Plants that extrude plastic pipe need a pipe cutting machine at the end of the line. The pipe never stops, so the machine must cut it to length while it runs, square and without stringy edges. It must also bevel one end of every length, ready for a socket joint. Pipe arrives slightly oval and not quite central, and the bevel must still be even all round. One operator looks after several lines. He changes the pipe size between orders and clears the waste once a shift.

The machine stands behind the existing haul-off, indoors, in static-charged plastic dust. It takes its length signal from the line's measuring wheel and must be able to stop the haul-off. It is a middle-priced machine: buyers compare prices, but a stopped line costs them more than the machine saves. About 60 a year will be built.

| Item | Target or limit |
|---|---|
| Pipe | PVC, PE, PP; standard sizes, 75 to 250 mm outside; wall up to 20 mm |
| Line speed during a cut | up to 5 m/min |
| Shortest length at that speed | 2 m |
| Bevel | 15°, outside, depth adjustable from 2 to 4 mm |
| Pipe axis above floor | adjustable from 1035 to 1055 mm |
| Space, doors shut | 3.4 m along the line, 1.7 m across, 1.8 m high |
| Mass | at most 1250 kg, lifted by crane |
| Supplies | 400 V three-phase, 16 A socket; air at 6 bar |
| Waste extraction | plant hose, 100 mm |
| Stop or loss of mains | tool clear of the pipe within 1.5 s, unaided |
| Safety | no reach to tool, drives or closing parts in motion; access only once the tool stands |

**Design reasoning**

## What a running pipe demands

At 5 m/min the pipe moves 83 mm/s, so every second of cutting costs 83 mm of travel. The cutting head must ride with the pipe, finish, let go and return before the next length is due. For 2 m lengths that is 24 s.

The other loads are modest. I allow 100 kg for the pipe that hangs in the clamps. The riding mass, head included, comes to about 660 kg.

## Carrying a small saw round the pipe

A single plunge through 250 mm pipe needs a blade that reaches 250 mm beyond its flange. With a 35 mm flange radius, that is a 570 mm blade. It would also bevel nothing. A knife makes no chips, but forcing it through a 20 mm PVC wall risks cracking.

I carry a 180 mm carbide-tipped blade round the pipe. It only has to pass the wall, and a 15° cone cutter on the same spindle bevels the end in the same turn. At 3000 rpm the teeth run at 28 m/s.

The price is a rotor with a motor on it. A steel disc, 880 mm across and 18 thick, turns on a bought slewing ring that leaves the middle free for the pipe. The orbit motor drives it at 1420 / 30 × 17/99 = 8.1 rpm, through a 30:1 worm box and a pinion. At 70% worm efficiency, 1.1 kW gives about 900 N m.

## A depth that follows the skin

A fixed stop would carry ovality straight into the bevel. Instead, a 130 mm roller beside the cutter runs on the pipe. The cutter's radius is 68 and the roller's 65, so the bevel is 3 mm deep. An eccentric sleeve under the roller shifts this by 2 either way, from 1 to 5 mm.

The blade's depth is tied to the bevel: it reaches 22 mm plus the bevel depth below the skin. That is 23 mm at the least, enough for a 20 mm wall.

The blade sits on a swinging arm with equal 250 mm levers. The feed cylinder's thrust also loads the 50 mm pivot pin: 1470 N at the tail and as much at the roller, 31 and 105 mm above the pin's foot. That bends it with at most 200 N m, or 16 N/mm². The pin is sized for stiffness.

## Feeding the blade on a turning disc

Air would need a rotary seal round a passage of about 300 mm. It would also let the blade lunge as it breaks through. The saw needs slip rings in any case, so I add a few and mount a small sealed oil pack on the disc. At 30 bar a 25 mm piston gives 1470 N, and a flow regulator holds the plunge at 15 mm/s. A diaphragm shuts the full tank, so the pack works upside down.

A 40 cm³ accumulator, charged with gas at 15 bar, holds 40 × (1 − 16/31) = 19 cm³ of oil at 30 bar. Withdrawing the blade takes 12 cm³. Without current the valve springs to "withdraw", so the blade comes out unaided.

One long feed stroke for all pipe sizes would be about 127 mm and take 8.4 s at plunge speed. The carriage would then need about 1.5 m. I keep the stroke at 40 mm and move the cylinder's seat along a short rail, by a screw with a scale. The plunge then takes 2.7 s.

## Riding with the pipe

A servo axis could follow the measuring wheel, but it adds cost and can disagree with the pipe. Clamping the head to the pipe cannot. One clamp on each side of the cut grips, and the pipe takes the carriage along. A long air cylinder at 1 bar helps with 280 N, enough to bring 660 kg to line speed in about 0.2 s before friction.

Clamp 0.4 s, plunge 2.7, 380° of orbit 7.8, withdraw 0.8, release 0.4: 12.1 s, or 1.01 m. I make the stroke 1200. The bearing blocks sweep 1707 mm, so the rails are 1720 long.

The roller can push the pipe with 1470 N. Once the pipe is cut through, the front clamp takes all of it and, by leverage against the haul-off, somewhat more. An 80 mm air cylinder gives 3016 N at 6 bar and still 2260 N at 4.5 bar, where a pressure switch stops the line. A 63 mm one would give only 1400 N there.

On the return, 660 kg at 250 mm/s carries 21 J, and the cylinder adds 11 J over the damper's stroke. A 130 J shock absorber takes it.

## Sixty machines a year

No press or die-casting tool pays at this number, so most pieces are sawn, laser-cut, folded, welded or turned.

- **Base:** S235 box section, with strips welded on for the rails. Both rail beds are milled after welding and stress relief, in one set-up, so welding distortion does not reach the rails.
- **Mounting plate and disc:** S235 plate, cut thick, stress-relieved, then machined.
- **Jaws and reducing shells:** A356, sand-cast, bored or turned in pairs. Each shell size is needed 240 times a year, enough for a pattern. Draft and cored hollows follow from the process.
- **Spindle, pinion and pivot pin:** 42CrMo4.
- **Slip rings:** brass hoops glued into grooved phenolic laminate.

Bought: slewing ring, rails, cylinders, motors, worm box, bearings, blade, cutter, valves, drag chain, controls and hinges.

## Chips, current and hands

The blade runs in a chamber that opens to a tray and to a 100 mm extraction spigot. Slip rings and greased teeth have their own guards, each closed by a felt.

The door's lock is released 30 s after a stop, because the saw may coast for about 15 s. After a stop the clamps stay shut, the carriage rides on, and a free contact halts the haul-off.

## Order of assembly

1. Weld the base and cabinet, machine the rail beds, paint.
2. Fit rails, travel cylinder, chain and air units.
3. Fit the deck with its mounting plate, then the rear wall.
4. Fit slewing ring, drive and disc, then brushes.
5. Build the arm on the bench; fit it, then the feed and oil pack.
6. Fit the chip chamber, lower the housing onto two dowels, add the tray.
7. Fit the clamps on their dowels.
8. Wire the gear plate on the bench, fit it, connect and test.

## Check against the brief

- **Pipe sizes:** met. Jaws take 250; nine sets of shells take 225 to 75.
- **Wall 20 mm:** met; the blade reaches at least 23.
- **5 m/min:** met by calculation, 1.01 m of 1.2 m; to be tested.
- **2 m lengths:** to be tested. With an estimated return of 7 s, a cycle takes about 19 s of the 24.
- **Bevel:** angle and depth met, 15°, 1 to 5 mm; evenness to be tested.
- **Square, clean cut:** to be tested on PVC, PE and PP.
- **Axis height:** met; the feet raise it from 1035 to 1055 with full thread.
- **Space:** about 3.0 × 1.54 × 1.62 m at the highest setting, without the guard that safety still needs; to be checked with it.
- **Mass:** about 1100 kg estimated, without that guard; to be weighed with it. For the crane there are four M20 eyes, 1200 kg each when pulled upright. It needs a lifting frame to keep the slings off the housing; a transport lock for the carriage isn't in the model yet.
- **Supplies:** met; the fullest phase draws 5.8 + 3.2 + 1.6 = 10.6 A of 16, and the clamps are sized for 6 bar.
- **Extraction:** met for the connection, a 100 mm spigot. It rides with the carriage, so the hose needs 1.2 m of slack. How much dust it catches, and so whether the tray lasts a shift, is to be tested.
- **Tool clear in 1.5 s:** 0.8 s estimated; to be tested.
- **Line signals:** wired for the measuring wheel and the haul-off's stop; to be tried on a line.
- **Charged dust:** felts, filters and earth leads are drawn; whether they keep slip rings and controls clean is to be tested.
- **Price:** open; parts and hours must be costed.
- **Safety:** missed at the clamps, the carriage and the chip tray. The clamps close openly from a 58 mm gap, which also leads toward the blade 280 mm behind, and the carriage runs uncovered. The door lock meets the access rule if the saw stands within 30 s, which must be measured, but the tray is held only by two screws, so the machine must be isolated, and the saw given 30 s to stop, before it is pulled out. Before release, the machine needs its own closed guard round the clamps, the carriage's whole travel and the tray, which no hand gets past and which stays locked until the tool stands. Still to be worked out are its doors and their locks, a way out for the extraction hose that rides along, and end openings that suit each pipe: one that passes 250 mm pipe leaves 87 mm all round a 75 mm one, enough for a hand. Space and mass must then be checked again. The model still lacks this guard.

Trade-offs I accept: a 25 mm wall can be cut only with a bevel deeper than 3 mm. The bevel shifts slightly with pipe size, so the sleeve needs a touch at a change. Brushes wear and need checking.

The size change stays open. Small pipe needs its own shells and all larger ones, 36 halves from 250 to 75 mm, which is slow for one operator. It must be timed and put to buyers; if it takes too long, each size needs a single thick set.

design.py (build123d, millimetres) builds the pieces and their assembly, and ends with product, the parts list, where each made piece names the folder of its shop programs. Its other words: bodies: what moves as one, the first standing still; joins: how the copies of a body hold; joints: a tree, each at 0 in the pose drawn; stops: copies that meet at the end of a range; loops: pins that close a linkage; couples: gears, screws, belts and cables; followers: pushed along until they touch; order: each copy with the way it comes from, and how far; show: about six seconds of the product at work; yearly: how many are made in a year; spec: the ratings, loads, sizes and flows of such a product; drives: what moves each axis; tools: tool points with their payload; unit: two parts of one bought reducer or screw; harnesses: wires and cables with their ends, holds and runs, cut to length; fills: oil, gas, sand, potting or vacuum in a vessel, not drawn. Part 1 of 9:

FILE: design.py
"""Inline planetary cutter for plastic pipe of 75 to 250 mm. The pipe runs along +y."""
from itertools import accumulate
from math import acos, atan2, cos, degrees, hypot, pi, radians, sin, tan

from build123d import *


# ---- Base
BASE_W, BASE_L, BASE_Z = 1320, 2950, 100
TUBE, TUBE_WALL, TUBE_R, SILL_H, CAP_T, VENT_D = 80, 4, 6, 100, 3, 6
BEAM_TOP = 520
BASE_TOP, SILL_TOP, BEAM_Z = BEAM_TOP + TUBE, BASE_Z + SILL_H, BEAM_TOP - TUBE
INNER_X, SIDE_X = BASE_W / 2 - TUBE, (BASE_W - TUBE) / 2
END_BAY = 900
MID_BAY = BASE_L - 4 * TUBE - 2 * END_BAY
END_YS = (TUBE / 2, BASE_L - TUBE / 2)
CROSS_YS = (1.5 * TUBE + END_BAY, BASE_L - 1.5 * TUBE - END_BAY)
PANEL_T, PANEL_LIP, PANEL_SUNK = 2, 20, 4
FOOT_X, FOOT_Y, FOOT_D, FOOT_M, FOOT_H, FOOT_PLATE_T = 608, 50, 115, 24, 140, 15
EYE_M, EYE_BOSS_D, EYE_BOSS_H = 20, 40, 30
FOOT_BOSS_D, FOOT_BOSS_H = 40, 20

# ---- Travel
TRAVEL = 1200
RAIL_X, STRIP_W, STRIP_T = 515, 70, 12
BEAM_X, CORNER_PAD_W = RAIL_X - TUBE / 2, INNER_X - RAIL_X - STRIP_W // 2
RAIL_Z, RAIL_L, RAIL_Y = BEAM_TOP + STRIP_T, 1720, 1279
GUIDE_30 = dict(w=28, h=26, waist=20.5, pitch=80, hole=9, head=14, sink=12, top=45, gap=6, wide=60, long=97.4, steel=70, holes=(40, 40), m=8, deep=10)
GUIDE_20 = dict(w=20, h=17.5, waist=14, pitch=60, hole=6, head=9.5, sink=8.5, top=30, gap=4.6, wide=44, long=77.5, steel=50.5, holes=(36, 32), m=5, deep=6)
BLOCK_YS = (475, 885)
DATUM_W, DATUM_H, NIPPLE_Z = 8, 3, 36  # the edge that each rail is pressed against
STOP_T, STOP_H, BUFFER_T, BUFFER_SCREW_Z, BUFFER_SPOT = 25, 80, 12, 62, 3
DAMPER_THREAD, DAMPER_L, DAMPER_STROKE, DAMPER_BUTTON, DAMPER_NUT, DAMPER_POST_H = (25, 1.5), 110, 24, 8, (8, 30), 90
END_EARLY = 150  # the end sensor leaves 1.6 s at 5.5 m/min to withdraw and unclamp
OVERRUN = 5  # the piston's spare stroke at each end, in which the buffers work
STOP_TUBE = 60  # it keeps the piston off the rod's bearing at the end of the long stroke
TRAVEL_CYL = dict(bore=63, stroke=TRAVEL + 2 * OVERRUN, side=75, waist=69, cap=32, body=96 + STOP_TUBE, ties=56, m=8, collar=40, rod=20, out=37, thread=16, long=32)
TOW_X, TOW_Z, TRAVEL_CYL_Y = -425, 510, 1499
TOW_W, TOW_T, TOW_Y, TOW_L, TOW_STEP = 70, 15, 165, 405, 6
TOW_SCREWS = [(TOW_X + x, y) for x in (-22, 22) for y in (490, 550)]
COUPLING_L, COUPLING_STUD = 67, 32
CHAIN_W, CHAIN_H, CHAIN_IN_W, CHAIN_IN_H, CHAIN_R, CHAIN_PIN, CHAIN_PLAY = 73, 35, 57, 26, 75, 12, 0.2
CHAIN_LOWER, CHAIN_BEND, CHAIN_UPPER, CHAIN_LYING = 17, 5, 2, 3  # links in each stretch at home, and those that never leave the tray
CHAIN_LINKS, CHAIN_KINK, CHAIN_SAG = CHAIN_LOWER + CHAIN_BEND + CHAIN_UPPER, 180 / CHAIN_BEND, 1  # a link turns so far, and by its play so far back
CHAIN_PITCH = 2 * CHAIN_R * sin(radians(CHAIN_KINK / 2))
CHAIN_Y, CHAIN_END, CHAIN_HOLES, CHAIN_FOOT_L, CHAIN_FOOT_T, CHAIN_LIFT, CHAIN_BAR = 180, 60, 44, 40, 3, 1, (13, 39)
CHAIN_FIXED, CHAIN_TOWED = (links * CHAIN_PITCH + CHAIN_END for links in (CHAIN_LOWER, CHAIN_UPPER))
LANE, LAYER, GRIP_L, GRIP_H, GRIP_HOLES, GRIP_YS = 12, 12, 10, 32, 57, (1065, 364, 510, 620, 730)  # strain reliefs at the chain's ends and on the deck
SENSOR_X, SENSOR_Y, SENSOR_SHELF_Z, SENSOR_SHELF_T, SENSOR_GAP, SENSOR_HOLE = 445, 915, 545, 3, 10.5, 18.5

# ---- Air
AIR_PLATE_W, AIR_PLATE_T, AIR_PLATE_TOP = 130, 6, 480
SERVICE_X, SERVICE_Z, SERVICE_L, SERVICE_OFF, SERVICE_HOLES = -184, 395, 130, 44, 70
VALVE_Y, VALVE_Z, VALVE_L, VALVE_PITCH, VALVE_HOLES, VALVE_H = 1350, 340, 110, 26, (96, 76), 65
AIR_FOOT_T, VALVE_INLET = 6, 17
VALVE_SOCKET, AIR_SWITCH_PORT, INPUT_SOCKET, AIR_SWITCH_L = (-35, -30, 18), (-5, -30, 18), (45, -30, 18), 50  # in the bank's underside
DUMP_L, DUMP_SIDE, REDUCER_L, THROTTLE_L, THROTTLE_NEEDLE = 45, 40, 36, 44, 28
VALVE_PORTS = [(VALVE_PITCH * k, y) for k in (-1, 0, 1) for y in (-11.5, 11.5)]
G14, G38, G_PITCH = 13.16, 16.66, 1.337  # pipe threads G1/4 and G3/8
COUPLER_AT, COUPLER_WAY, PLUG_AT, PLUG_WAY = (-318, -35, 155), (-4, 0, -3), (-892, 554, 9.5), (-7, 4, 0)
ELBOW_H, ELBOW_REACH, FITTING_H, HOSE_IN, LEAD_D, SWITCH_LEAD_D = 17, 27, 22, 15, 6, 5
CONTROL_D, TIE_MOUNT_H, TIE_PITCH, ROD_TIE_PITCH, STUD_FLANGE, LUG_T = 7.5, 5, 120, 300, 0.8, 0.8
CROSS_TIE_XS, BEAM_TIE_YS, TRAY_CLIP_YS = range(-300, 421, TIE_PITCH), range(1180, 1781, TIE_PITCH), range(100, 701, 150)
LINK_TIE_YS, FAN_TIE_YS = range(700, 339, -TIE_PITCH), range(600, 119, -TIE_PITCH)

# ---- Carriage and housing; (u, v) are measured from the pipe's axis, as seen from the infeed
AXIS_Z = 1035
FRONT_Y, REAR_Y, WALL_T, HOOD_T = 410, 790, 10, 3
HOUSING_W, HOUSING_Z, HOUSING_TOP, BEVEL, PIPE_HOLE = 1110, 580, 1602, 80, 290
INSIDE_L = REAR_Y - FRONT_Y - 2 * WALL_T
DECK_Z, DECK_T, DECK_W, DECK_END = RAIL_Z + GUIDE_30["top"], 20, 1100, 940
DECK_SPOT, TOW_SPOT = 11, 10  # counterbore floors above the deck's underside
DECK_V = DECK_Z + DECK_T - AXIS_Z
CHIP_W, CHIP_Y0, CHIP_Y1, DECK_BAY_W, DECK_BAY_Y = 580, 490, 750, 800, 800
TRAY_W, TRAY_Y, TRAY_H, TRAY_LIP, TRAY_T, TRAY_SCREW_X, TRAY_PULL = 590, 480, 35, 17, 1.5, 200, (20, 30)
RUNNER_X, RUNNER_Y, RUNNER_L, RUNNER_HOLES, RUNNER_T, REBATE = 322, 630, 280, 200, 10, 4
CHEEK_T, CHEEK_H, CHEEK_VS = 20, 120, (-354, -410)
HOUSING_LUG, CHEEK_DOWEL_Y, LUG_HOLE = (40, 55, 12), 40, 10.1  # the housing is set down on a dowel in each cheek
EYE_BLOCK, EYE_BLOCK_US, EYE_BLOCK_Y = (30, 80, 25), (-250, 250), 55  # for two M12 eye bolts in line with the housing's centre of mass
TIE_D, TIE_BARS = 30, [(-525, 413), (0, 541), (525, 413)]
FACE_SCREWS = TIE_BARS + [(s * RAIL_X, CHEEK_VS[0]) for s in (-1, 1)]
REAR_SCREWS = FACE_SCREWS + [(s * RAIL_X, CHEEK_VS[1]) for s in (-1, 1)]
RING_SCREW_D, RING_SCREW_V, ANGLE_SCREWS, BLOCK_U, BLOCK_VS = 420, -187, [(-60, -377), (60, -377)], 430, (-375, -415)
FACE_ANGLE, FACE_ANGLE_L, FACE_BLOCK = (50, 75, 6), 160, (15, 30, 75)  # they tie the face plate's foot to the deck
CLIP_U, CLIP_VS, HOSE_D, HOSE_APART, GUIDE_V = TOW_X, (240, -55, -350), 10, 22, -400
CLIP_T, GUIDE_EAR, P_CLIP_REACH, CLIP_Z = 1.5, 22, 8, 160
ARCH = [((-345, 14, 1399), (5, 1, 4)), ((-240, 45, 1440), (6, 2, 1)), ((-89, 95, 1437), (7, 2, -1))]  # the clamp hoses: x, distance from the wall, z; direction
HOOK_HOLE, HOOK_D = (-420, 316), 26
CABLE_WAY_W, CABLE_WAY_V, CABLE_WAY_L = 80, -415, 50
REAR_CLIPS = [(CLIP_U, CLIP_VS[1], 0), (CLIP_U, CLIP_VS[0], 0), (-40, -340, 90), (200, -220, 0)]  # u, v, angle
DOOR_W, DOOR_H, DOOR_Y, DOOR_Z, DOOR_T, DOOR_LIP, DOOR_GAP = 312, 572, 604, 1124, 2, 15.3, 3
DOORWAY = (DOOR_W + 2 * DOOR_GAP, DOOR_H + 2 * DOOR_GAP)
REBATE_DEPTH, REBATE_W, DOOR_SEAL_T, DOOR_SEAL_W, HINGE_STRIP, HINGE_POST = 20, 18, 4, 12, (20, 4), (14, 10, 780)
HINGE_POST_X = -DOORWAY[0] / 2 - DOOR_T
WINDOW_W, WINDOW_H, PANE_T = 104, 308, 6
PANE_SCREWS = [(x, y) for x in (-59, 59) for y in (-154, 0, 154)]
HINGE_X, HINGE_Y, HINGE_T, HINGE_HOLE_X, HINGE_HOLE_Y = -(DOOR_W + DOOR_GAP) / 2, 244, 5, 12, 12.5
HANDLE_X, HANDLE_HOLES, HANDLE_POST_T, HANDLE_OFF, TONGUE_T = 132, 96, 9, 22, 3
SWITCH_W, SWITCH_L, SWITCH_IN, SWITCH_TONGUE = 35, 146, 35, 14
TONGUE_W, TONGUE_TIP, LOCKING_BOLT_D, LOCKING_BITE, LOCKING_THROW, ARMATURE = 16, 14, 6, 4, 5, (14, 70, 100)
SWITCH_HOLES = [(x, -19) for x in (-10, 10)]
SWITCH_SEAT = DOOR_Y - HANDLE_X - SWITCH_W / 2 - FRONT_Y - WALL_T
SPIGOT, SPIGOT_D, SPIGOT_BORE, SPIGOT_L = (370, -360), 100, 94, 120
SENSOR_BOX, SENSOR_BOX_SIZE, SENSOR_BOX_HOLES, SENSOR_SOCKETS, WALL_GLAND = (-495, -190), (30, 90, 22), 74, (-16, 16), (-505, -70)

# ---- Chip chamber
CHAMBER_T, CHAMBER_L, CHAMBER_MOUTH, RIM_FOOT = 1.5, 339, -364, -430  # the saw motor passes under the rim's upper end
CHUTE_TOP, CHUTE_SLOPE, CHUTE_L, CHUTE_WING = -210, 40, 350, (15, 109)  # its wing reaches the rear wall between hinge post and mounting plate
LINER_U, LINER_BEVEL, LINER_PLAY, NUT_RING_D, NUT_RING_BORE, NUT_RING_T = 470, 80, 3, 450, 356, 6
SUCTION_U, SUCTION_V, SUCTION_LAP, SLOT, SLOT_PITCH, SLOTS = 418, -413, 14, (120, 12), 24, 7
BAND_D, BAND_H, BAND_ANGLE, BAND_NOTCH = 905, 80, 330, 10.5  # over the rest of the turn its foot is notched for the deck
FELT, FELT_SUNK, GEAR_BAND_D, GEAR_BAND_H, GEAR_BAND_ANGLE = 12, 3, 530, 53, 335

# ---- Clamps
JAW_OPEN, JAW_JOINT, JAW_PLAY = 42, 8, 2
JAW_BORE, JAW_FLARE, JAW_BEVEL, JAW_BEVEL_ANGLE = 251.6, 15, 6, 30  # ISO 4427 pipe is up to 251.5; the flanks run out straight from 15 degrees
JAW_W, JAW_T, JAW_EAR, JAW_CROWN, JAW_FLAT, JAW_SHOULDER = 376, 75, 108, 150, 92, 138
JAW_RING_R, JAW_RING_T, JAW_RIB_V, JAW_RIB_W, JAW_RIB_SLOPE, INSERT_R = 149, 90, 58, 34, 6, 136
JAW_SCREWS, JAW_SPOT, JAW_DRAFT, JAW_SEAT = [(-130, -97), (130, -97)], 2, 1, 36
JAW_DOWELS, DOWEL_D, DOWEL_L, JAW_SEAT_V = [(-86, -136), (86, -136)], 10, 20, JAW_CROWN - 1
JAW_BOSS_D, JAW_BOSS_T, JAW_BOSS_ROOM = 25, 7, 32  # they lengthen the threads of the jaw screws
JAW_HOLLOW, JAW_HOLLOW_H, JAW_WELLS, JAW_WELL_H = [(139, 22), (178, 22), (178, 83), (113, 83)], 27, [(131, 69), (96, 114)], 48  # cored into the back
COLUMN_D, COLUMN_U, CLAMP_OFF, COLUMN_FOOT, COLUMN_SPOT = 30, 162, 48, 68, 95
COLUMNS = [(s * COLUMN_U, CLAMP_OFF) for s in (-1, 1)]
BRIDGE_V, BRIDGE_T, BRIDGE_W, BRIDGE_D, BRIDGE_R, SPRING_WASHER_T = 225, 20, 380, 94, 12, 2.5
BUSH_OD, BUSH_L = 34, 30
CLAMP_CYL = dict(bore=80, stroke=50, side=94, cap=33, body=116, ties=70, m=10, collar=45, rod=25, out=35, thread=20, long=40)
# Reducing inserts: half shells that nest, so that a pipe takes its own and all larger ones; pipe and bore, 0.1 over ISO 4427's largest
INSERTS = {225: 226.5, 200: 201.3, 180: 181.2, 160: 161.1, 140: 141, 125: 125.9, 110: 110.8, 90: 90.7, 75: 75.6}
INSERT_PLAY, INSERT_BEVEL, INSERT_FLANGE_D, INSERT_FLANGE_T, INSERT_FLOOR, INSERT_SPOT_D, INSERT_SCREW_ZS = 0.05, 3, 292, 8, 3.5, 10.5, (31, 61)
INSERT_RELIEF = (0.5, 16)  # the back is relieved where the chuck holds it, so that back and seat are turned in one holding
INSERT_ODS = [bore - INSERT_PLAY for bore in (JAW_BORE, *INSERTS.values())]
INSERT_SHELF, INSERT_SHELF_Z, INSERT_SHELF_PITCH = (320, 630, 6), 160, 310  # in the base, where they are kept while 250 pipe is cut

# ---- Orbit drive
MOUNT_T, MOUNT_U, MOUNT_SHOULDER, MOUNT_BORE, PILOT_BORE = 20, 465, 187, 300, 320
MOUNT_SLOPE = MOUNT_U + MOUNT_SHOULDER  # where the sides at 45 degrees would meet the axes
MOUNT_Y = REAR_Y - WALL_T - MOUNT_T
MOUNT_FEET = (-290, -170, -50, 50, 170, 290)
WALL_SCREWS = [(s * u, v) for s in (-1, 1) for u, v in ((390, 160), (230, 370), (110, -390))]
RING_BORE, RING_RACE, RING_GAP, RING_H, RING_STEP = 342, 414, 0.5, 56, 10
RING_INNER, RING_OUTER = (368, 24), (455, 20)  # bolt circle, holes
MODULE, RING_TEETH, PINION_TEETH, BACKLASH, WORM_RATIO = 5, 99, 17, 0.25, 30
PINION_U = MODULE * (RING_TEETH + PINION_TEETH) / 2
PINION_BORE, PINION_HUB_D, PINION_HUB, PINION_SEAT, PINION_WELL, PINION_L = 28, 40, 8, 34, 43, 40
LANTERN_L, LANTERN_D, LANTERN_WAIST, LANTERN_FLANGE, LANTERN_BOLTS = 86, 76, 68, 12, 140
WORM_A, WORM_SIDE, WORM_HUB, WORM_BORE, WORM_SPIGOT, WORM_BOLTS, WORM_INPUT = 63, 53, 112, 25, 80, 95, 95  # worm box 063
WORM_FACE = WORM_HUB / 2 - LANTERN_L - WORM_SIDE
PINION_KEYS = [(PINION_BORE, 8, 4, 2, 30), (WORM_BORE, 8, 4, WORM_FACE - 96, WORM_FACE - 16)]  # shaft, width, depth, from, to
HUB_KEYWAY, KEYWAY_R = (8, 3.3), 0.5  # DIN 6885, for shafts of 22 to 30
B5_FLANGE, B5_BOLTS, B5_SPIGOT, B5_T, B5_SHAFT, B5_SHAFT_L = 200, 165, 130, 11, 24, 50  # IEC 90 B5
MOTOR_D, MOTOR_L, COWL_L = 174, 258, 70
B6205, B6206 = (25, 33.6, 52, 15), (30, 40.2, 62, 16)  # bore, inner ring, outside, width
END_WASHER_T, SEAT_TIGHT, SEAT_LOOSE = 6, 0.02, 0.02  # locating outer rings sit in N7 seats, the floating one in H7
PRESS = 0.05  # on the diameters of the bushes and the pivot pin
FLAG_R, FLAG_ANGLE = 300, 160
PILOT_H, PILOT_PLAY, LEAD_IN, SLING_US = 3, 0.1, 0.5, (-150, 150)
GREASE_R, GREASE_ANGLES = 195, (247.5, 292.5)
PINION_GUARD_R, PINION_GUARD_ANGLE, PINION_GUARD_H, PINION_GUARD_SPOT, PINION_ROOM = 342, 30, 45, 12, 1.5
NOZZLE_ANGLE, DRAIN, DRAIN_THREAD = 285, (0, -253), (20, 1.5)  # spent grease leaves at the gear guard's lowest point

# ---- Rotor; w is measured from the disc's face toward the infeed
DISC_D, DISC_BORE, DISC_T = 880, 400, 18
DISC_Y = MOUNT_Y - RING_H - DISC_T
SLEEVE_D, SLEEVE_FLANGE, SLEEVE_L, SLEEVE_T, SLEEVE_BOLTS = 300, 426, 71, 2, (413, 5, 9)
SLIP_RADII, SLIP_W, SLIP_T, SLIP_SUNK = [348 + 11 * k for k in range(8)], 6, 6, 3  # U, V, W, pump, valve, signal, neutral, earth
CARRIER_BORE, CARRIER_T, CARRIER_SPOT = 644, 8, 5.5
CREEP_RADII, CREEP_GROOVE = [(a + b) / 2 for a, b in zip(SLIP_RADII, SLIP_RADII[1:])], (2, 1.5)  # 8 of creepage from ring to ring
BRUSH_ANGLE, BRUSH_R, BRUSH_D, BRUSH_BLOCK, BRUSH_HOLES, COVER_HOLES = 225, sum(SLIP_RADII) / len(SLIP_RADII), 16, (112, 120), 136, 192
BRUSH_FLANGE_T, BRUSH_BLOCK_H, BRUSH_SET_Z, BRUSH_SET_L, BRUSH_TAB, BRUSH_FREE = 8, 40, 30, 18, 24, 4
BRUSH_PITCH = 28  # four rows leave 10 of air and creepage from cap to cap
BRUSH_WINDOW, BRUSH_CORNER = [size + 1 for size in BRUSH_BLOCK], 8
BRUSH_COVER_X, BRUSH_COVER_H, BRUSH_COVER_T, BRUSH_EARTHS, COVER_EARTH = 90, 60, 1.5, [(72, -38), (-72, -38), (-72, 38)], (-72, -30)
BRUSH_ENTRIES = [(68, 20), (68, -20)]
BRUSH_ROWS = [BRUSH_PITCH * row for row in (-0.5, 1.5, 0.5, -1.5, 1.5, -0.5, 0.5, -1.5, 1.5)]  # two brushes run on the earth ring
BRUSHES = [((r * r - y * y) ** 0.5 - BRUSH_R, y) for r, y in zip(SLIP_RADII + SLIP_RADII[-1:], BRUSH_ROWS)]
BRUSH_REACH = MOUNT_T + RING_H - CARRIER_T - SLIP_T + SLIP_SUNK
PIVOT, ARM_L, ARM_ANGLE, TAIL_ANGLE = (-290, 0), 250, 49, -75
ARM_W, ARM_T, HUB_W, HUB_D, BOSS_W, BOSS_D = 182, 20, 27, 80, 122, 76
ARM_TOP = ARM_W + ARM_T
PIVOT_D, PIVOT_BUSH_OD, PIVOT_BUSH_L, PIVOT_FOOT_T, PIVOT_BOLTS, THRUST_T = 50, 55, 40, 15, 112, 2
PIVOT_TOP, PIVOT_CAP_T, PIVOT_HEAD, PIVOT_HEAD_T = ARM_TOP + THRUST_T + 0.3, 8, 55, 5
MOTOR_ARM, BELT_CENTRES, BELT_PITCH, BELT_W, PULLEY_TEETH, PULLEY_L, PULLEY_BORE = 145, 175, 5, 25, 40, 37, 22
PULLEY_R, PULLEY_KEYWAY = BELT_PITCH * PULLEY_TEETH / (2 * pi) - 0.57, (6, 2.8)  # HTD 5M
MOTOR_ANGLE = degrees(acos((ARM_L ** 2 + MOTOR_ARM ** 2 - BELT_CENTRES ** 2) / (2 * ARM_L * MOTOR_ARM)))
SAW_MOTOR_SIDE, SAW_MOTOR_L, SAW_MOTOR_BOLTS, SAW_MOTOR_SPIGOT, SAW_GLAND, SAW_BOX_Y, TAKE_UP = 130, 174, 145, 110, (-75, -50), -25, 6  # servo 130 flange
SAW_FLANGE_T, SAW_CHANNEL, SAW_SHOULDER, SPACER_BORE = 12, 23, 7, PULLEY_BORE + 0.1
FORK_W, SPIGOT_WAY, SPIGOT_WAY_H = 38, SAW_MOTOR_SPIGOT + 0.5, 6.5  # open to the arm's edge, for the motor's shaft and spigot
JACK_LUG, JACK_X, JACK_DROP, JACK_L = (12, 30, 20), 85, 10, 35
GUARD_R, GUARD_H, GUARD_T, GUARD_X, GUARD_HOLES, GUARD_END_X, GUARD_END_FOOT = 40, 47, 1.5, 85, 100, -44, 22
GUARD_SCREWS, GUARD_END_SCREWS = [(GUARD_X, s * GUARD_HOLES / 2) for s in (-1, 1)], [(-58, s * 29) for s in (-1, 1)]
BLADE_D, BLADE_T, BLADE_TEETH, ARBOR_D = 180, 2.5, 48, 30  # saw bore 30
COLLAR_W, CUTTER_T, CUTTER_D, CHAMFER_ANGLE, FLANGE_T, COVER_T, COVER_BOLTS = 108, 20, 136, 15, 12, 6, 64
BLADE_W = COLLAR_W - CUTTER_T - BLADE_T
CHIP_HOOD_R, CHIP_HOOD_H, CHIP_HOOD_T, CHIP_HOOD_BORE, CHIP_HOOD_ANGLES = 97, 40, 2, 54, (195, 270, 345)
# The copy roller runs on the pipe's skin beside the cutter; its eccentric sleeve sets the chamfer from 1 to 5 deep, and stands at 4
ROLLER_D, ROLLER_L, ROLLER_SHOULDER, ROLLER_Z, ECCENTRIC, ECCENTRIC_ANGLE = 130, 16, 109, 0.5, 2, 20
B61818, ECCENTRIC_BORE, ECCENTRIC_L, ECCENTRIC_SET_Z, COVER_D = (90, 97, 115, 13), BOSS_D + 0.1, 30, 23, 96
ARBOR_W, ARBOR_THREAD, ARBOR_THREAD_L = BLADE_W - FLANGE_T + 1, (24, 1.5), 25
HOLD_W, HOLD_FLATS, HOLD_L, SEAT_RELIEF = ARBOR_W - ARBOR_THREAD_L, 17, 12, 0.2  # a ring spanner holds the spindle by its nose
SPINDLE_KEYS = [(ARBOR_D, 8, 4, COLLAR_W - 29, COLLAR_W - 4), (PULLEY_BORE, 6, 3.5, ARM_TOP + 5, ARM_TOP + 30)]
FEED, FEED_CLOSED, FEED_W, EAR_T, EAR_R, EAR_WS = 40, 170, 56, 10, 18, (35, 67)
FEED_PIN_D, FEED_PIN_GRIP = 16, EAR_WS[1] + EAR_T - EAR_WS[0] + 0.6
SETTING, SETTING_PITCH, SETTING_W = (-21, 87), 2, 95  # at 0 the roller meets 250 pipe 2 before the stroke's end, at 86.5 it so meets 75 pipe
SEAT_THROAT, SEAT_L, SEAT_BLOCK, SEAT_TOP, SEAT_SPOT, THRUST_SPOT = 22, 82, 52, 110, 75, 65
SETTING_RAIL_U, SETTING_RAIL_L, THRUST_U, THRUST_L, THRUST_HOLES = -35, 190, 95, 25, 42
THRUST_BORE, JOURNAL_D, KEY_SQUARE, SQUARE_CORNERS, SQUARE_L, SQUARE_FOOT = 20, 19.95, 10, 13, 12, THRUST_L + 26
SCALE, SCALE_HOLES, SCALE_OFF, TICK, TICK_IN, LOCK_SCREW_L = (150, 16, 1.5), 136, 32, 5, 1, 20
OIL_CLIPS = [(245, -140, -20), (195, -243, -33), (120, -325, -60)]  # u, v, angle
FEED_PORTS, FEED_PORT_H, FEED_TUBE_D = [(35, 0), (FEED_CLOSED - 79, 0)], 27.5, 35
JUNCTION_ANGLE, JUNCTION, JUNCTION_WALL, JUNCTION_HOLES, JUNCTION_GLAND_Z, LID_HOLES = 108, (100, 150, 50), 3, 90, 22, (86, 136)
JUNCTION_ENTRIES = [(-11, 1), (20, -1), (-12, -1), (22, 1)]  # place along the radius, side
RING_STUDS = [((r * r - y * y) ** 0.5 - BRUSH_R, y) for r, y in zip(SLIP_RADII, 2 * (0, 20, 0, -20))]
RING_STUD_L, RING_STUD_IN, RING_STUD_HOLE, STUD_SLEEVE_D, STUD_SLEEVE_T = 45, 3, 4.1, 14, 6
LEAD_CLIPS = [(412, 75), (412, 56), (412, 39)]  # radius, angle
SWITCH_CLIPS = [(421, angle) for angle in (136, 150, 178, 194, 210, 226)]  # the saw motor comes out between the second and the third
FEED_SWITCH_X, FEED_SWITCH, FEED_BAND_W = 41, (32, 14, 8), 8  # over the withdrawn piston
WEIGHT_W, WEIGHT_T, WEIGHT_IN, WEIGHT_OUT, WEIGHT_POSTS = 135, 30, 155, 420, [(310, -175), (215, -310)]

# ---- Feed pack; x runs outward, y from the motor to the tank, z is w
PACK_R, PACK_ANGLE, PACK_HOLES, PACK_FOOT_T, MANIFOLD_SCREWS = 305, 30, (124, 110), 10, (40, 40)
PACK_SIDE, PACK_FACE, PACK_TOP, PACK_AXIS = 50, 35, 146, 72
PACK_PLATE, PACK_BOLTS, PACK_DOWELS, PUMP_FLANGE_T = (100, 120), (76, 104), 80, 12
B14_FLANGE, B14_BOLTS, B14_SPIGOT, B14_SHAFT, B14_SHAFT_L, PUMP_MOTOR_L = 90, 75, 60, 11, 23, 195  # IEC 63 B14
PUMP_SPIGOT, PUMP_L, PUMP_HOLES, PUMP_OUTLET, PUMP_INLET, TANG_T, TANG_L = 22, 50, 34, (0, 22), (0, -14), 5, 14
PUMP_COUPLING_D, PUMP_COUPLING_L, COUPLING_SLOT, COUPLING_KEY, COUPLING_SET = 20, 68, 8, (4, 6, -5, 19), 9
TANK_D, TANK_BORE, TANK_L, TANK_SEAT, TANK_ROD_L, TANK_ROD_IN = 90, 80, 170, 4, 210, 14
TANK_COVER_T, TANK_BULGE, TANK_VENT, TANK_PLAY, GASKET_T, SQUEEZE = 20, 12, 3, 0.2, 2, 0.3
NG6_PORTS = dict(P=(0, -10.4), A=(-8.8, 0), T=(0, 10.4), B=(8.7, 0))  # ISO 4401, size 03
NG6_BOLTS, NG6_PIN, NG6_Y = [(-21.5, 15.5), (19, 16.25), (19, -16.25), (-21.5, -15.5)], (11.5, -16.25), -8
OIL_ZS, RISER_D, GALLERY_D = dict(P=PACK_AXIS + PUMP_OUTLET[1], A=132, T=108, B=106), 6.5, 7
OIL_PORTS, GAUGE_PORT, PORT_DEPTH = [(NG6_Y, OIL_ZS[port]) for port in "AB"], (10, OIL_ZS["P"]), 17
RELIEF_PORT, RELIEF_DRAIN, FILLER_PORT, FILLER_X = (18, OIL_ZS["P"]), (33, 89), (18, 50), 28
CAVITIES = [RELIEF_PORT, OIL_PORTS[1]]
RELIEF_THREAD, RELIEF_NOSE = (19.05, 1.588), 12.7  # cavity size 8: 3/4-16 UNF, for both cartridges
CAVITY_SEAT, CAVITY_LEAD = (20.6, 2.5, 15), (1.5, 20)  # the O-ring's seat: mouth, depth, angle; the nose seal's lead-in: depth, angle
CAVITY_STEP, CAVITY_L, SIDE_PORT_R, CHECK_DEPTH = 19.5, 30, 8, 9
NECK_D, NECK_L, NECK_SEAL, NOSE_GROOVE = 16.4, 2.6, (16.36, 2.21), (9.9, -23, -25.4)
CROSSING_Z, CROSSING_D, PLUG_THREAD, PLUG_DEPTH, PLUG_L, CHECK_THREAD = 130, 7.5, (10, 1), 11, 8, (8, 1)  # B comes from the throttle's side port through a crossing gallery
ACCUMULATOR_PORT, ACCUMULATOR_X, ACCUMULATOR_D, ACCUMULATOR_L = (GAUGE_PORT[0], 42), -28, 60, 85
SPIGOT_SEAL, SPIGOT_RECESS = (PUMP_SPIGOT, 1.5), (26, 1.2)
CHECK_H, FEED_VALVE_H, VALVE_SPOT, SPOOL_D, SPOOL_END, SPOOL_STROKE = 40, 46, 40, 10, 30, 6
PORT_SEAL, SEAL_RECESS, COIL_GLAND, MOTOR_GLAND = (9.25, 1.78), 1.4, (69, 38, -11), (72, 0, -19)

# ---- Cabinet
CAB_L, CAB_T, CAB_X, CAB_RIDGE_X, CAB_TOP, CAB_EAVE, CAB_REVEAL, DESK_ANGLE = 998, 2, -848, -648, 725, 638, 20, 17
CAB_FRONT_Z = CAB_TOP - (CAB_RIDGE_X - CAB_X) * tan(radians(DESK_ANGLE))
DESK_W, DESK_T, DESK_SCREW_IN, DESK_SCREW_ROWS = 202, 1.5, 20, (-90, 90)
DESK_SCREWS = [(-DESK_SCREW_IN - k * (CAB_L - 2 * DESK_SCREW_IN) / 3, row) for k in range(4) for row in DESK_SCREW_ROWS]
TOUCH_Y, TOUCH, TOUCH_CUT, TOUCH_GLASS, TOUCH_CLIPS = 208, (214, 158), (197, 141), (196, 126), 120
SELECTOR_Y, START_Y, STOP_Y, LAMP_Y = (390 + 87 * k for k in range(4))
ISOLATOR_Y, DEVICE_HOLE, BEZEL_H, SHROUD_FLOOR, PUSH = 795, 22.4, 10, 11, 4  # 22 hole
DESK_EARTH_Y = 870
CAB_DOOR_WS, CAB_DOOR_H, CAB_DOOR_Z, CAB_DOOR_T, CAB_DOOR_LIP, AJAR = (622, 376), 532, 368, 1.5, 17.5, 4
CAB_HINGE_Y, CAB_HINGE_IN, CAB_HINGE_H, CAB_HINGE_SCREW, CAB_SWING = 188, 7, 32, -3, 200
STILE_T, STILE_IN, FORK_SCREWS, FORK_THREAD = 8, 16, [(-11, -1.5), (11, -1.5)], 10  # the bar that joins each door's hinges
LOCK_X, LOCK_CUT, LOCK_PIVOT = -286, (24, 84), 28
GRILLE, GRILLE_CUT, OUTLET = 148.5, 124, (-741, 517)
BOLT_AT, BOLT_D, BOLT_OFF, BOLT_THROW = (160, 220), 6, 10, 14  # in the narrow door
FRONT_RIM, STIFFENER = (30, 18), (20, 3)
SEAL_W, SEAL_T, MEETING_SEAL_T = 12, 4, 6  # soft foam, which the shut doors squeeze by a third
SEAL_FRAME = (CAB_L - 2 * FRONT_RIM[0] + SEAL_W, CAB_DOOR_H - 8)
INLET, INLET_HOLES, INLET_CUT, INLET_FLANGE_T, INLET_BACK = (-755, 450), 60, 55, 6, 28  # IEC 60309 flange inlet
GEAR_PLATE, GEAR_T, SPACER_L = (790, 300), 4, 13.5
GEAR_SCREWS = [(x, y) for x in (-380, 380) for y in (-135, 135)]
BREAKER_XS, FUSE_XS, SIGNAL_RELAY_X, SUPPLY_X, RELAY_X, TIMER_X, PLC_X = (-20, 40), (-80, -60), -97, -140, -210, -244, -312
CONTACTOR_XS, LINE_RELAY_X, COUPLER_X, TERMINAL_X = (-10, 50, -70), -102, -120, -257
DIN_X, DIN_L, DIN_H, DIN_YS, DIN_HOLES = -150, 450, 7.5, (61, -76), 430
DUCT_W, DUCT_H, DUCT_PITCH, DUCT_END, WIRE_Z, RISER_X, RISER_Y, RISER_L = 25, 40, 20, 30, 28, 94, -13, 272
DUCTS = {"Wire duct": (0, 137.5, 720), "Middle duct": (-150, -15, 460), "Low duct": (-30, -137.5, 220)}  # x, y, length
# Fingers that are broken out of a duct's lower and upper wall where a bundle enters
DUCT_GAPS = {"Wire duct": ((-210, -190, -170, 90, 110, 130, 150, 170, 290, 310, 330, 350), ()), "Low duct": ((), (-90, -50, -30, -10, 30, 50)),
             "Middle duct": ((-190, -170, -150, -90, -50, -30, -10, 30), (-310, -210, -190, -170, -30, -10, 30, 50)), "Riser duct": ((), (-130, -110, -10, 10))}
# Devices on the rails: width, height, depth, height of the nose, depth of the shoulders, terminals in a row
DEVICES = {"Motor breaker": (53.4, 85, 68, 45, 44, 3), "Control breaker": (17.8, 85, 68, 45, 44, 1), "Power supply": (70, 85, 54.5, 45, 36, 8),
           "Safety relay": (45, 76, 111, 45, 44, 8), "Controller": (110, 90, 75, 66, 48, 16), "Contactor": (45, 58, 73, 34.8, 51, 5),
           "Valve relay": (15.8, 76, 62, 34.8, 36, 2), "Safety timer": (22.5, 76, 111, 45, 44, 5), "Terminal row": (223.6, 47.7, 42, 10, 40, 43)}
DEVICES |= {"Pump breaker": DEVICES["Control breaker"], "Line relay": DEVICES["Valve relay"], "Signal relay": DEVICES["Valve relay"]}
INVERTER, INVERTER_HOLES, INVERTERS = (60, 209, 130), (40, 197), [(320, -22), (145, -22)]  # saw and orbit; the fan blows between them
STAND, STAND_T, STAND_FOOT, STAND_HOLES = (64, 220, 60), 3, 18, (40, 242)  # it brings an inverter out in front of sill, beam and ducts
INVERTER_FOOT, INVERTER_POLES, INVERTER_ROWS = 13, 4, (105, 75, 70)  # the heights of the control, motor and mains terminals
BACK_GLANDS = [(-421, y) for y in (-20, 20)] + [(421, y) for y in (-20, 20, -60, -95, -130)]
FLOOR_GLAND, GLAND_HOLE = (-720, 460), 20.5

# ---- Fasteners by thread: pitch, clearance hole, cap head, key, nut's flats, nut's height
METRIC = {4: (0.7, 4.5, 7, 3, 7, 3.2), 5: (0.8, 5.5, 8.5, 4, 8, 4.7), 6: (1, 6.6, 10, 5, 10, 5.2), 8: (1.25, 9, 13, 6, 13, 6.8),
          10: (1.5, 11, 16, 8, 16, 8.4), 12: (1.75, 13.5, 18, 10, 18, 10.8), 16: (2, 17.5, 24, 14, 24, 14.8),
          20: (2.5, 22, 30, 17, 30, 18), 24: (3, 26, 36, 19, 36, 21.5)}
CLEAR = {d: row[1] for d, row in METRIC.items()}
CUT, LOW = Mode.SUBTRACT, (Align.CENTER, Align.CENTER, Align.MIN)
CENTRE = [(0, 0)]
RIGHT, LEFT, BACK, FRONT, UP, DOWN = (1, 0, 0), (-1, 0, 0), (0, 1, 0), (0, -1, 0), (0, 0, 1), (0, 0, -1)


# ======== Patterns and features
def polar(r, angle, about=(0, 0)):
    return about[0] + r * cos(radians(angle)), about[1] + r * sin(radians(angle))


def circle_of(d, n, start=0, about=(0, 0)):
    return [polar(d / 2, start + 360 * k / n, about) for k in range(n)]


def radial(r, angle):
    return Plane(Rot(0, 0, angle) * Pos(r, 0))


def corners(w, h, about=(0, 0)):
    return [(about[0] + i * w / 2, about[1] + j * h / 2) for i in (-1, 1) for j in (-1, 1)]


def pair(w, h):
    return [(-w / 2, -h / 2), (w / 2, h / 2)]


def rail_holes(guide, length):
    n = int((length - 20) // guide["pitch"]) + 1
    return [(guide["pitch"] * (k - (n - 1) / 2), 0) for k in range(n)]


TAIL = polar(ARM_L, TAIL_ANGLE, PIVOT)
SEAT_PIN = (TAIL[0] + FEED_CLOSED, TAIL[1])
FEED_BAND_SCREW, FEED_BAND_LUGS = (FEED_SWITCH_X + (FEED_SWITCH[0] - FEED_BAND_W) / 2, -FEED_TUBE_D / 2 - 5), (-8, 4)
ARM_MOTOR = polar(MOTOR_ARM, MOTOR_ANGLE)
BELT_ANGLE = degrees(atan2(-ARM_MOTOR[1], ARM_L - ARM_MOTOR[0]))
SAW_MOTOR_SCREWS = circle_of(SAW_MOTOR_BOLTS, 4, BELT_ANGLE + 45, ARM_MOTOR)
SETTING_TIP = SEAT_PIN[0] + SEAT_THROAT - SETTING[1] - THRUST_U
SETTING_SHOULDER = SEAT_PIN[0] + SEAT_L - SETTING[0] - THRUST_U
BRUSH_PLANE = radial(BRUSH_R, BRUSH_ANGLE)
BRUSH_SETS = [Plane((x, y, BRUSH_SET_Z), UP, (0, y, 0) if abs(y) > BRUSH_PITCH else (x, 0, 0)) for x, y in BRUSHES]
JUNCTION_PLANE = radial(BRUSH_R, JUNCTION_ANGLE)
STUD_PLANE = Plane(Rot(180, 0, 0) * JUNCTION_PLANE.location)  # the same, for what lies on the disc's back
BELT_PLANE = Plane(Pos(*ARM_MOTOR) * Rot(0, 0, BELT_ANGLE))
ECCENTRIC_SETS = [Plane((-ECCENTRIC, 0, ECCENTRIC_SET_Z), UP, polar(1, angle)) for angle in (-45, 45)]
SCALE_PLANE = Plane((SEAT_PIN[0] + SEAT_THROAT - sum(SETTING) / 2, TAIL[1] - SCALE_OFF))
GREASE_POINTS = [polar(GREASE_R, angle) for angle in GREASE_ANGLES]
TOOTH_POINT = polar(MODULE * RING_TEETH / 2, NOZZLE_ANGLE)
PINION_GUARD_SCREWS = [polar(325, angle) for angle in (-12.5, 12.5)]
NIPPLE_POINTS = GREASE_POINTS + [TOOTH_POINT]
CARRIER_SCREWS = circle_of(664, 8, 22.5) + circle_of(868, 8, 22.5)
RING_SCREWS = circle_of(RING_SCREW_D, 6) + [(0, RING_SCREW_V)]
INSERT_SCREWS = [polar(INSERT_R, angle) for angle in (30, 90, 150)]
LINER_SCREWS = RING_SCREWS + ANGLE_SCREWS + [(BLOCK_U, v) for v in BLOCK_VS]
TANK_PLANE, FLANGE_PLANE = Plane((0, PACK_FACE - TANK_SEAT, PACK_AXIS), LEFT, BACK), Plane((0, -PACK_FACE, PACK_AXIS), RIGHT, FRONT)
NG6_PLANE = Plane((0, NG6_Y, PACK_TOP))
PLUG_PLANES = [Plane((PACK_SIDE, NG6_Y, CROSSING_Z), UP, RIGHT), Plane((RELIEF_DRAIN[0], NG6_Y, PACK_TOP)), Plane((ACCUMULATOR_X, GAUGE_PORT[0], PACK_FOOT_T), RIGHT, DOWN)]
AIR_SWITCH_PLANE = Plane(AIR_SWITCH_PORT, RIGHT, FRONT)
DESK_PLANE = Plane(((CAB_X + CAB_RIDGE_X) / 2, 0, (CAB_TOP + CAB_FRONT_Z) / 2), FRONT, (-sin(radians(DESK_ANGLE)), 0, cos(radians(DESK_ANGLE))))


def slab(x0, x1, y0, y1, z0, z1, mode=Mode.ADD):
    with Locations(((x0 + x1) / 2, (y0 + y1) / 2, (z0 + z1) / 2)):
        Box(abs(x1 - x0), abs(y1 - y0), abs(z1 - z0), mode=mode)


def pad(w, h, z0, z1, at=CENTRE, on=Plane.XY, r=0, mode=Mode.ADD):
    """Rectangles with corner radius r, from z0 to z1 over a plane."""
    with BuildSketch(on.offset(z0)) as section:
        with Locations(*at):
            RectangleRounded(w, h, r) if r else Rectangle(w, h)
    extrude(section.sketch, z1 - z0, dir=on.z_dir, mode=mode)


def boss(d, z0, z1, at=CENTRE, on=Plane.XY, mode=Mode.ADD):
    with Locations(*[on.location * Pos(x, y, min(z0, z1)) for x, y in at]):
        Cylinder(d / 2, abs(z1 - z0), align=LOW, mode=mode)


def drill(d, z0, z1, at=CENTRE, on=Plane.XY):
    boss(d, z0, z1, at, on, CUT)


def countersink(m, top, bottom, at=CENTRE):
    """Holes for ISO 10642 screws, whose heads lie flush at top."""
    with Locations(*[Location((x, y, top), (0 if top > bottom else 180, 0, 0)) for x, y in at]):
        CounterSinkHole(CLEAR[m] / 2, 1.12 * m, abs(top - bottom), 90)


def lead_in(d, z, way):
    """A chamfer at the mouth of a bore on the axis that runs from z upward (1) or downward (-1)."""
    turned([(0, z), (d / 2 + LEAD_IN, z), (d / 2, z + way * LEAD_IN), (0, z + way * LEAD_IN)], CUT)


def relief(d, pitch, shoulder, way):
    """A DIN 76 undercut where a thread on the axis, which runs upward (1) or downward (-1), leaves its shoulder."""
    root, far = d / 2 - 0.75 * pitch, shoulder + way * 2 * pitch
    turned([(root, shoulder), (d, shoulder), (d, far), (root, far)], CUT)


def hexagon(flats, z0, z1, mode=Mode.ADD):
    with BuildSketch(Plane.XY.offset(z0)) as section:
        RegularPolygon(flats / 2, 6, major_radius=False)
    extrude(section.sketch, z1 - z0, mode=mode)


def outline(points, on=Plane.XY):
    """A face through (x, y) or (x, y, corner radius)."""
    with BuildSketch(on) as shape:
        Polygon(*[p[:2] for p in points], align=None)
        for x, y, r in (p for p in points if len(p) == 3):
            fillet(shape.vertices().sort_by_distance((x, y, 0))[0], r)
    return shape.sketch


def prism(points, z0, z1, on=Plane.XY, mode=Mode.ADD):
    extrude(outline(points, on.offset(z0)), z1 - z0, dir=on.z_dir, mode=mode)


def turned(points, mode=Mode.ADD):
    """A profile of (radius, z) or (radius, z, corner radius), revolved about z."""
    revolve(outline(points, Plane.XZ), Axis.Z, mode=mode)


def folded(path, t):
    """The section of a sheet that lies to the left of a path, bent with an inside radius of t."""
    ways = [(Vector(b) - Vector(a)).normalized() for a, b in zip(path, path[1:])]
    near, far = [], []
    for k, p in enumerate(path):
        a, b = ways[max(k - 1, 0)], ways[min(k, len(ways) - 1)]
        q = Vector(p) + Vector(-a.Y - b.Y, a.X + b.X) * (t / (1 + a.dot(b)))
        radii = ((), ()) if a == b else ((2 * t,), (t,)) if a.cross(b).Z > 0 else ((t,), (2 * t,))
        near.append((*p, *radii[0]))
        far.append((q.X, q.Y, *radii[1]))
    return near + far[::-1]


def pan(w, h, lip, t):
    """A sheet with its face on z = 0 and four lips folded toward -z."""
    for across, along, on in ((w, h, Plane.XZ), (h, w, Plane.YZ)):
        prism(folded([(across / 2, -lip), (across / 2, 0), (-across / 2, 0), (-across / 2, -lip)], t), 2 * t - along / 2, along / 2 - 2 * t, on)


def wrapped(circles, z0, z1, mode=Mode.ADD):
    """What a string encloses that runs anticlockwise round circles (x, y, radius)."""
    spans = list(zip(circles, circles[1:] + circles[:1]))
    normals = [degrees(atan2(b[1] - a[1], b[0] - a[0]) - acos((a[2] - b[2]) / hypot(b[0] - a[0], b[1] - a[1]))) for a, b in spans]
    with BuildSketch(Plane.XY.offset(z0)) as shape:
        with BuildLine():
            for k, (a, b) in enumerate(spans):
                turn = (normals[k] - normals[k - 1]) % 360
                ThreePointArc(*[polar(a[2], normals[k - 1] + f * turn, a) for f in (0, 0.5, 1)])
                Line(polar(a[2], normals[k], a), polar(b[2], normals[k], b))
        make_face()
    extrude(shape.sketch, z1 - z0, dir=UP, mode=mode)


def teeth(count, backlash, z0, z1):
    """Involute spur teeth of 20 degrees, one of them on +x."""
    pitch = MODULE * count / 2
    base, root, tip = pitch * cos(radians(20)), pitch - 1.25 * MODULE, pitch + MODULE
    involute = lambda r: tan(acos(base / r)) - acos(base / r)
    half = lambda r: degrees((pi * MODULE / 2 - backlash) / (2 * pitch) + involute(pitch) - involute(max(r, base)))
    start = max(base, root)
    radii = [start + (tip - start) * f for f in (0, 0.1, 0.3, 0.6, 1)]
    blend = 0.46 * MODULE * (root < base)
    foot = half(root) + degrees(blend / root)
    with BuildLine(mode=Mode.PRIVATE) as tooth:
        for s in (-1, 1):
            Spline(*[polar(r, s * half(r)) for r in radii])
            if root < base:
                Line(polar(root + blend, s * half(root)), polar(base, s * half(base)))
                RadiusArc(polar(root + blend, s * half(root)), polar(root, s * foot), s * 1.1 * blend)
        ThreePointArc(polar(tip, -half(tip)), (tip, 0), polar(tip, half(tip)))
        ThreePointArc(polar(root, foot), polar(root, 180 / count), polar(root, 360 / count - foot))
    rim = Wire([Location((0, 0, z0), 360 * k / count) * edge for k in range(count) for edge in tooth.edges()])
    extrude(Face(rim), z1 - z0, dir=UP)


def keyseat(d, width, depth, z0, z1):
    """A round-ended seat for a DIN 6885 key, on the +x side of a shaft along z."""
    with BuildSketch(Plane.YZ.offset(d / 2 - depth)) as seat:
        with Locations((0, (z0 + z1) / 2)):
            SlotOverall(z1 - z0, width, rotation=90)
    extrude(seat.sketch, depth, mode=CUT)


def keyed_bore(d, width, depth, z0, z1, r=0):
    drill(d, z0, z1)
    pad(d / 2 + depth, width, z0, z1, [(d / 4 + depth / 2, 0)], r=r, mode=CUT)


def box_tube(length, on, h=TUBE):
    pad(TUBE, h, -length / 2, length / 2, on=on, r=TUBE_R)
    pad(TUBE - 2 * TUBE_WALL, h - 2 * TUBE_WALL, -length / 2, length / 2, on=on, r=TUBE_R - TUBE_WALL, mode=CUT)


# ======== Standard parts
def make_cap_screw(d, length):
    with BuildPart() as screw:
        boss(d, -length, 0)
        boss(METRIC[d][2], 0, d)
        chamfer(screw.edges().sort_by(Axis.Z)[-1], 0.09 * d)
        hexagon(METRIC[d][3], 0.45 * d, d, CUT)
    return screw.part


def make_sunk_screw(d, length):
    with BuildPart() as screw:
        turned([(0, 0), (1.12 * d, 0), (d / 2, -0.62 * d), (d / 2, -length), (0, -length)])
        hexagon(0.6 * d, -0.45 * d, 0, CUT)
    return screw.part

def make_button_screw(d, length):
    with BuildPart() as screw:
        r = 0.95 * d if d < 6 else 0.875 * d
        turned([(0, -length), (d / 2, -length), (d / 2, 0), (r, 0), (r, 0.25 * d, 0.25 * d), (0.4 * d, 0.55 * d), (0, 0.55 * d)])
        hexagon(0.6 * d, 0.2 * d, 0.55 * d, CUT)
    return screw.part


def make_hex_bolt(d, length):
    with BuildPart() as bolt:
        boss(d, -length, 0)
        hexagon(METRIC[d][4], 0, 0.65 * d)
    return bolt.part


def make_set_screw(d, length):
    with BuildPart() as screw:
        boss(d, -length, 0)
        chamfer(screw.edges().sort_by(Axis.Z)[0], 0.19 * d)
        hexagon(d / 2, -0.6 * d, 0, CUT)
    return screw.part


def make_thumb_screw():
    with BuildPart() as screw:  # DIN 464
        turned([(0, -LOCK_SCREW_L), (3, -LOCK_SCREW_L), (4, 1 - LOCK_SCREW_L), (4, 0), (8, 0), (8, 12, 2), (15, 12), (15, 18), (0, 18)])
        drill(1.5, 12, 18, circle_of(30.5, 36))
    return screw.part


def make_nut(d, height=None, flats=None):
    with BuildPart() as nut:
        height = height or METRIC[d][5]
        hexagon(flats or METRIC[d][4], 0, height)
        drill(d, 0, height)
    return nut.part


def make_locking_nut(d):
    with BuildPart() as nut:
        hexagon(METRIC[d][4], 0, METRIC[d][5])
        boss(1.4 * d, 0, 1.2 * d)
        drill(d, 0, 1.2 * d)
    return nut.part


def make_ring(bore, outside, length):
    """A washer, bush or bearing ring."""
    with BuildPart() as ring:
        boss(outside, 0, length)
        drill(bore, 0, length)
    return ring.part


def make_spring_washer():
    with BuildPart() as washer:  # DIN 127 B, pressed flat
        boss(21.1, 0, SPRING_WASHER_T)
        drill(12.2, 0, SPRING_WASHER_T)
        slab(0, 11, -0.5, 0.5, 0, SPRING_WASHER_T, CUT)
    return washer.part


def make_o_ring(bore, cord):
    with BuildPart() as ring:
        Torus((bore + cord) / 2, cord / 2)
    return ring.part


def make_rod(d, z0, z1):
    """A dowel or a threaded rod."""
    with BuildPart() as rod:
        boss(d, z0, z1)
        chamfer(rod.edges().filter_by(GeomType.CIRCLE), 0.06 * d)
    return rod.part


def make_inner_ring(bearing):
    return make_ring(bearing[0], bearing[1], bearing[3])


def make_outer_ring(bearing):
    return make_ring(bearing[1] + 0.6, bearing[2], bearing[3])


def make_key(width, height, length):
    with BuildPart() as key:  # DIN 6885 A, its width to h9
        with BuildSketch(Plane.YZ):
            SlotOverall(length, width - 0.03, rotation=90)
        extrude(amount=height)
    return key.part


def make_e_clip():
    with BuildPart() as clip:
        boss(23, 0, 1.3)
        drill(12, 0, 1.3)
        slab(0, 12, -5.1, 5.1, 0, 1.3, CUT)
    return clip.part


def make_weld_stud(flange_d=6.5):
    with BuildPart() as stud:
        boss(5, 0, 12)
        boss(flange_d, 0, STUD_FLANGE)
    return stud.part


def make_grease_nipple(angled=False):
    with BuildPart() as nipple:  # DIN 71412; the angled head points to +x
        flats, body, on, foot = (9, 12.5, Plane((0, 0, 8), DOWN, FRONT), 4.5) if angled else (7, 3, Plane((0, 0, 3), RIGHT, FRONT), 0)
        head = [(3, 0), (2.45, 1.4), (2.45, 2.8), (3.25, 3.8), (3.25, 4.9), (1.6, 7.5), (1, 7.5), (1, 7), (0.8, 7), (0.45, 7.4), (0, 7.5)]
        turned([(0, -5.5), (2.4, -5.5), (3, -4.9), (3, 0), (0, 0)])
        with BuildSketch():
            RegularPolygon(flats / 2, 6, major_radius=False, rotation=30)
        extrude(amount=body)
        revolve(outline([(0, -1), (3, -1), *[(r, foot + z) for r, z in head]], on), Axis(on.origin, on.y_dir))
        drill(2.5, -5.5, on.origin.Z)
    return nipple.part


def make_grease_nozzle():
    with BuildPart() as nozzle:  # it ends just short of the slewing ring's teeth
        boss(6, -5.5, 0)
        hexagon(8, 0, RING_STEP - 1)
        drill(2.5, -5.5, RING_STEP)
    return nozzle.part


def make_tie_mount():
    with BuildPart() as mount:  # the cable runs along y
        pad(25, 25, 0, 1.5, r=2)
        pad(10, 10, 0, TIE_MOUNT_H)
        pad(10, 5.5, 1.5, TIE_MOUNT_H - 1.5, mode=CUT)
    return mount.part


def rail_section(g, play):
    w, n, h = g["w"] / 2 + play, g["waist"] / 2 + play, g["h"]
    side = [(w, -play), (w, 0.45 * h), (n, 0.58 * h), (n, 0.68 * h), (w, 0.8 * h), (w, 0.95 * h + play), (w - 0.05 * h, h + play)]
    return side + [(-x, y) for x, y in side[::-1]]


def make_guide_rail(g, length):
    with BuildPart() as rail:
        prism(rail_section(g, 0), -length / 2, length / 2, Plane.YZ)
        drill(g["hole"], 0, g["h"], rail_holes(g, length))
        drill(g["head"], g["h"] - g["sink"], g["h"], rail_holes(g, length))
    return rail.part


def make_guide_block(g):
    with BuildPart() as block:
        pad(g["steel"], g["wide"], g["gap"], g["top"])
        pad(g["long"], g["wide"] - 2, g["gap"], g["top"] - 2)  # end caps with wipers
        prism(rail_section(g, 0.1), -g["long"], g["long"], Plane.YZ, CUT)
        drill(g["m"], g["top"] - g["deep"], g["top"], corners(*g["holes"]))
        if g is GUIDE_30:
            drill(6, g["long"] / 2 - 8, g["long"] / 2, [(0, NIPPLE_Z)], Plane.YZ)
    return block.part


# Tie-rod air cylinders: front face on z = 0, rod toward +z, ports toward +y
def cylinder_length(c):
    return c["body"] + c["stroke"]


def tie_rods(c):
    return corners(c["ties"], c["ties"])


def cylinder_ports(c):
    return [-c["cap"] / 2, c["cap"] / 2 - cylinder_length(c)]


def cylinder_end(c, z):
    """A square end block from z up; with a waist, its three plain sides are hollow between the tie rods."""
    pad(c["side"], c["side"], z, z + c["cap"], r=4)
    if "waist" in c:
        hollow = 2 * c["ties"] - c["side"]
        pad(hollow, hollow, z, z + c["cap"], circle_of(c["waist"] + hollow, 4, 180)[:3], r=6, mode=CUT)


def make_cylinder_head(c):
    with BuildPart() as head:
        cylinder_end(c, -c["cap"])
        boss(c["collar"], 0, 24)
        drill(c["rod"] + 0.1, -c["cap"], 24)
        drill(c["m"], -c["cap"], 0, tie_rods(c))
        drill(G38, -c["side"] / 2, 10 - c["side"] / 2, [(0, cylinder_ports(c)[0])], Plane.XZ)
        drill(7, -c["side"] / 2, 3 - c["side"] / 2, [(20, cylinder_ports(c)[0])], Plane.XZ)  # cushion screw
    return head.part


def make_cylinder_cap(c):
    with BuildPart() as cap:
        end = -cylinder_length(c)
        cylinder_end(c, end)
        drill(c["m"], end, end + c["cap"], tie_rods(c))
        drill(G38, -c["side"] / 2, 10 - c["side"] / 2, [(0, cylinder_ports(c)[1])], Plane.XZ)
        drill(7, -c["side"] / 2, 3 - c["side"] / 2, [(20, cylinder_ports(c)[1])], Plane.XZ)
    return cap.part


def make_cylinder_barrel(c):
    with BuildPart() as barrel:
        boss(c["bore"] + 6, c["cap"] - cylinder_length(c), -c["cap"])
        drill(c["bore"], -cylinder_length(c), 0)
    return barrel.part


def make_cylinder_tie(c):
    with BuildPart() as tie:
        boss(c["m"], 18 - cylinder_length(c), -18)
    return tie.part
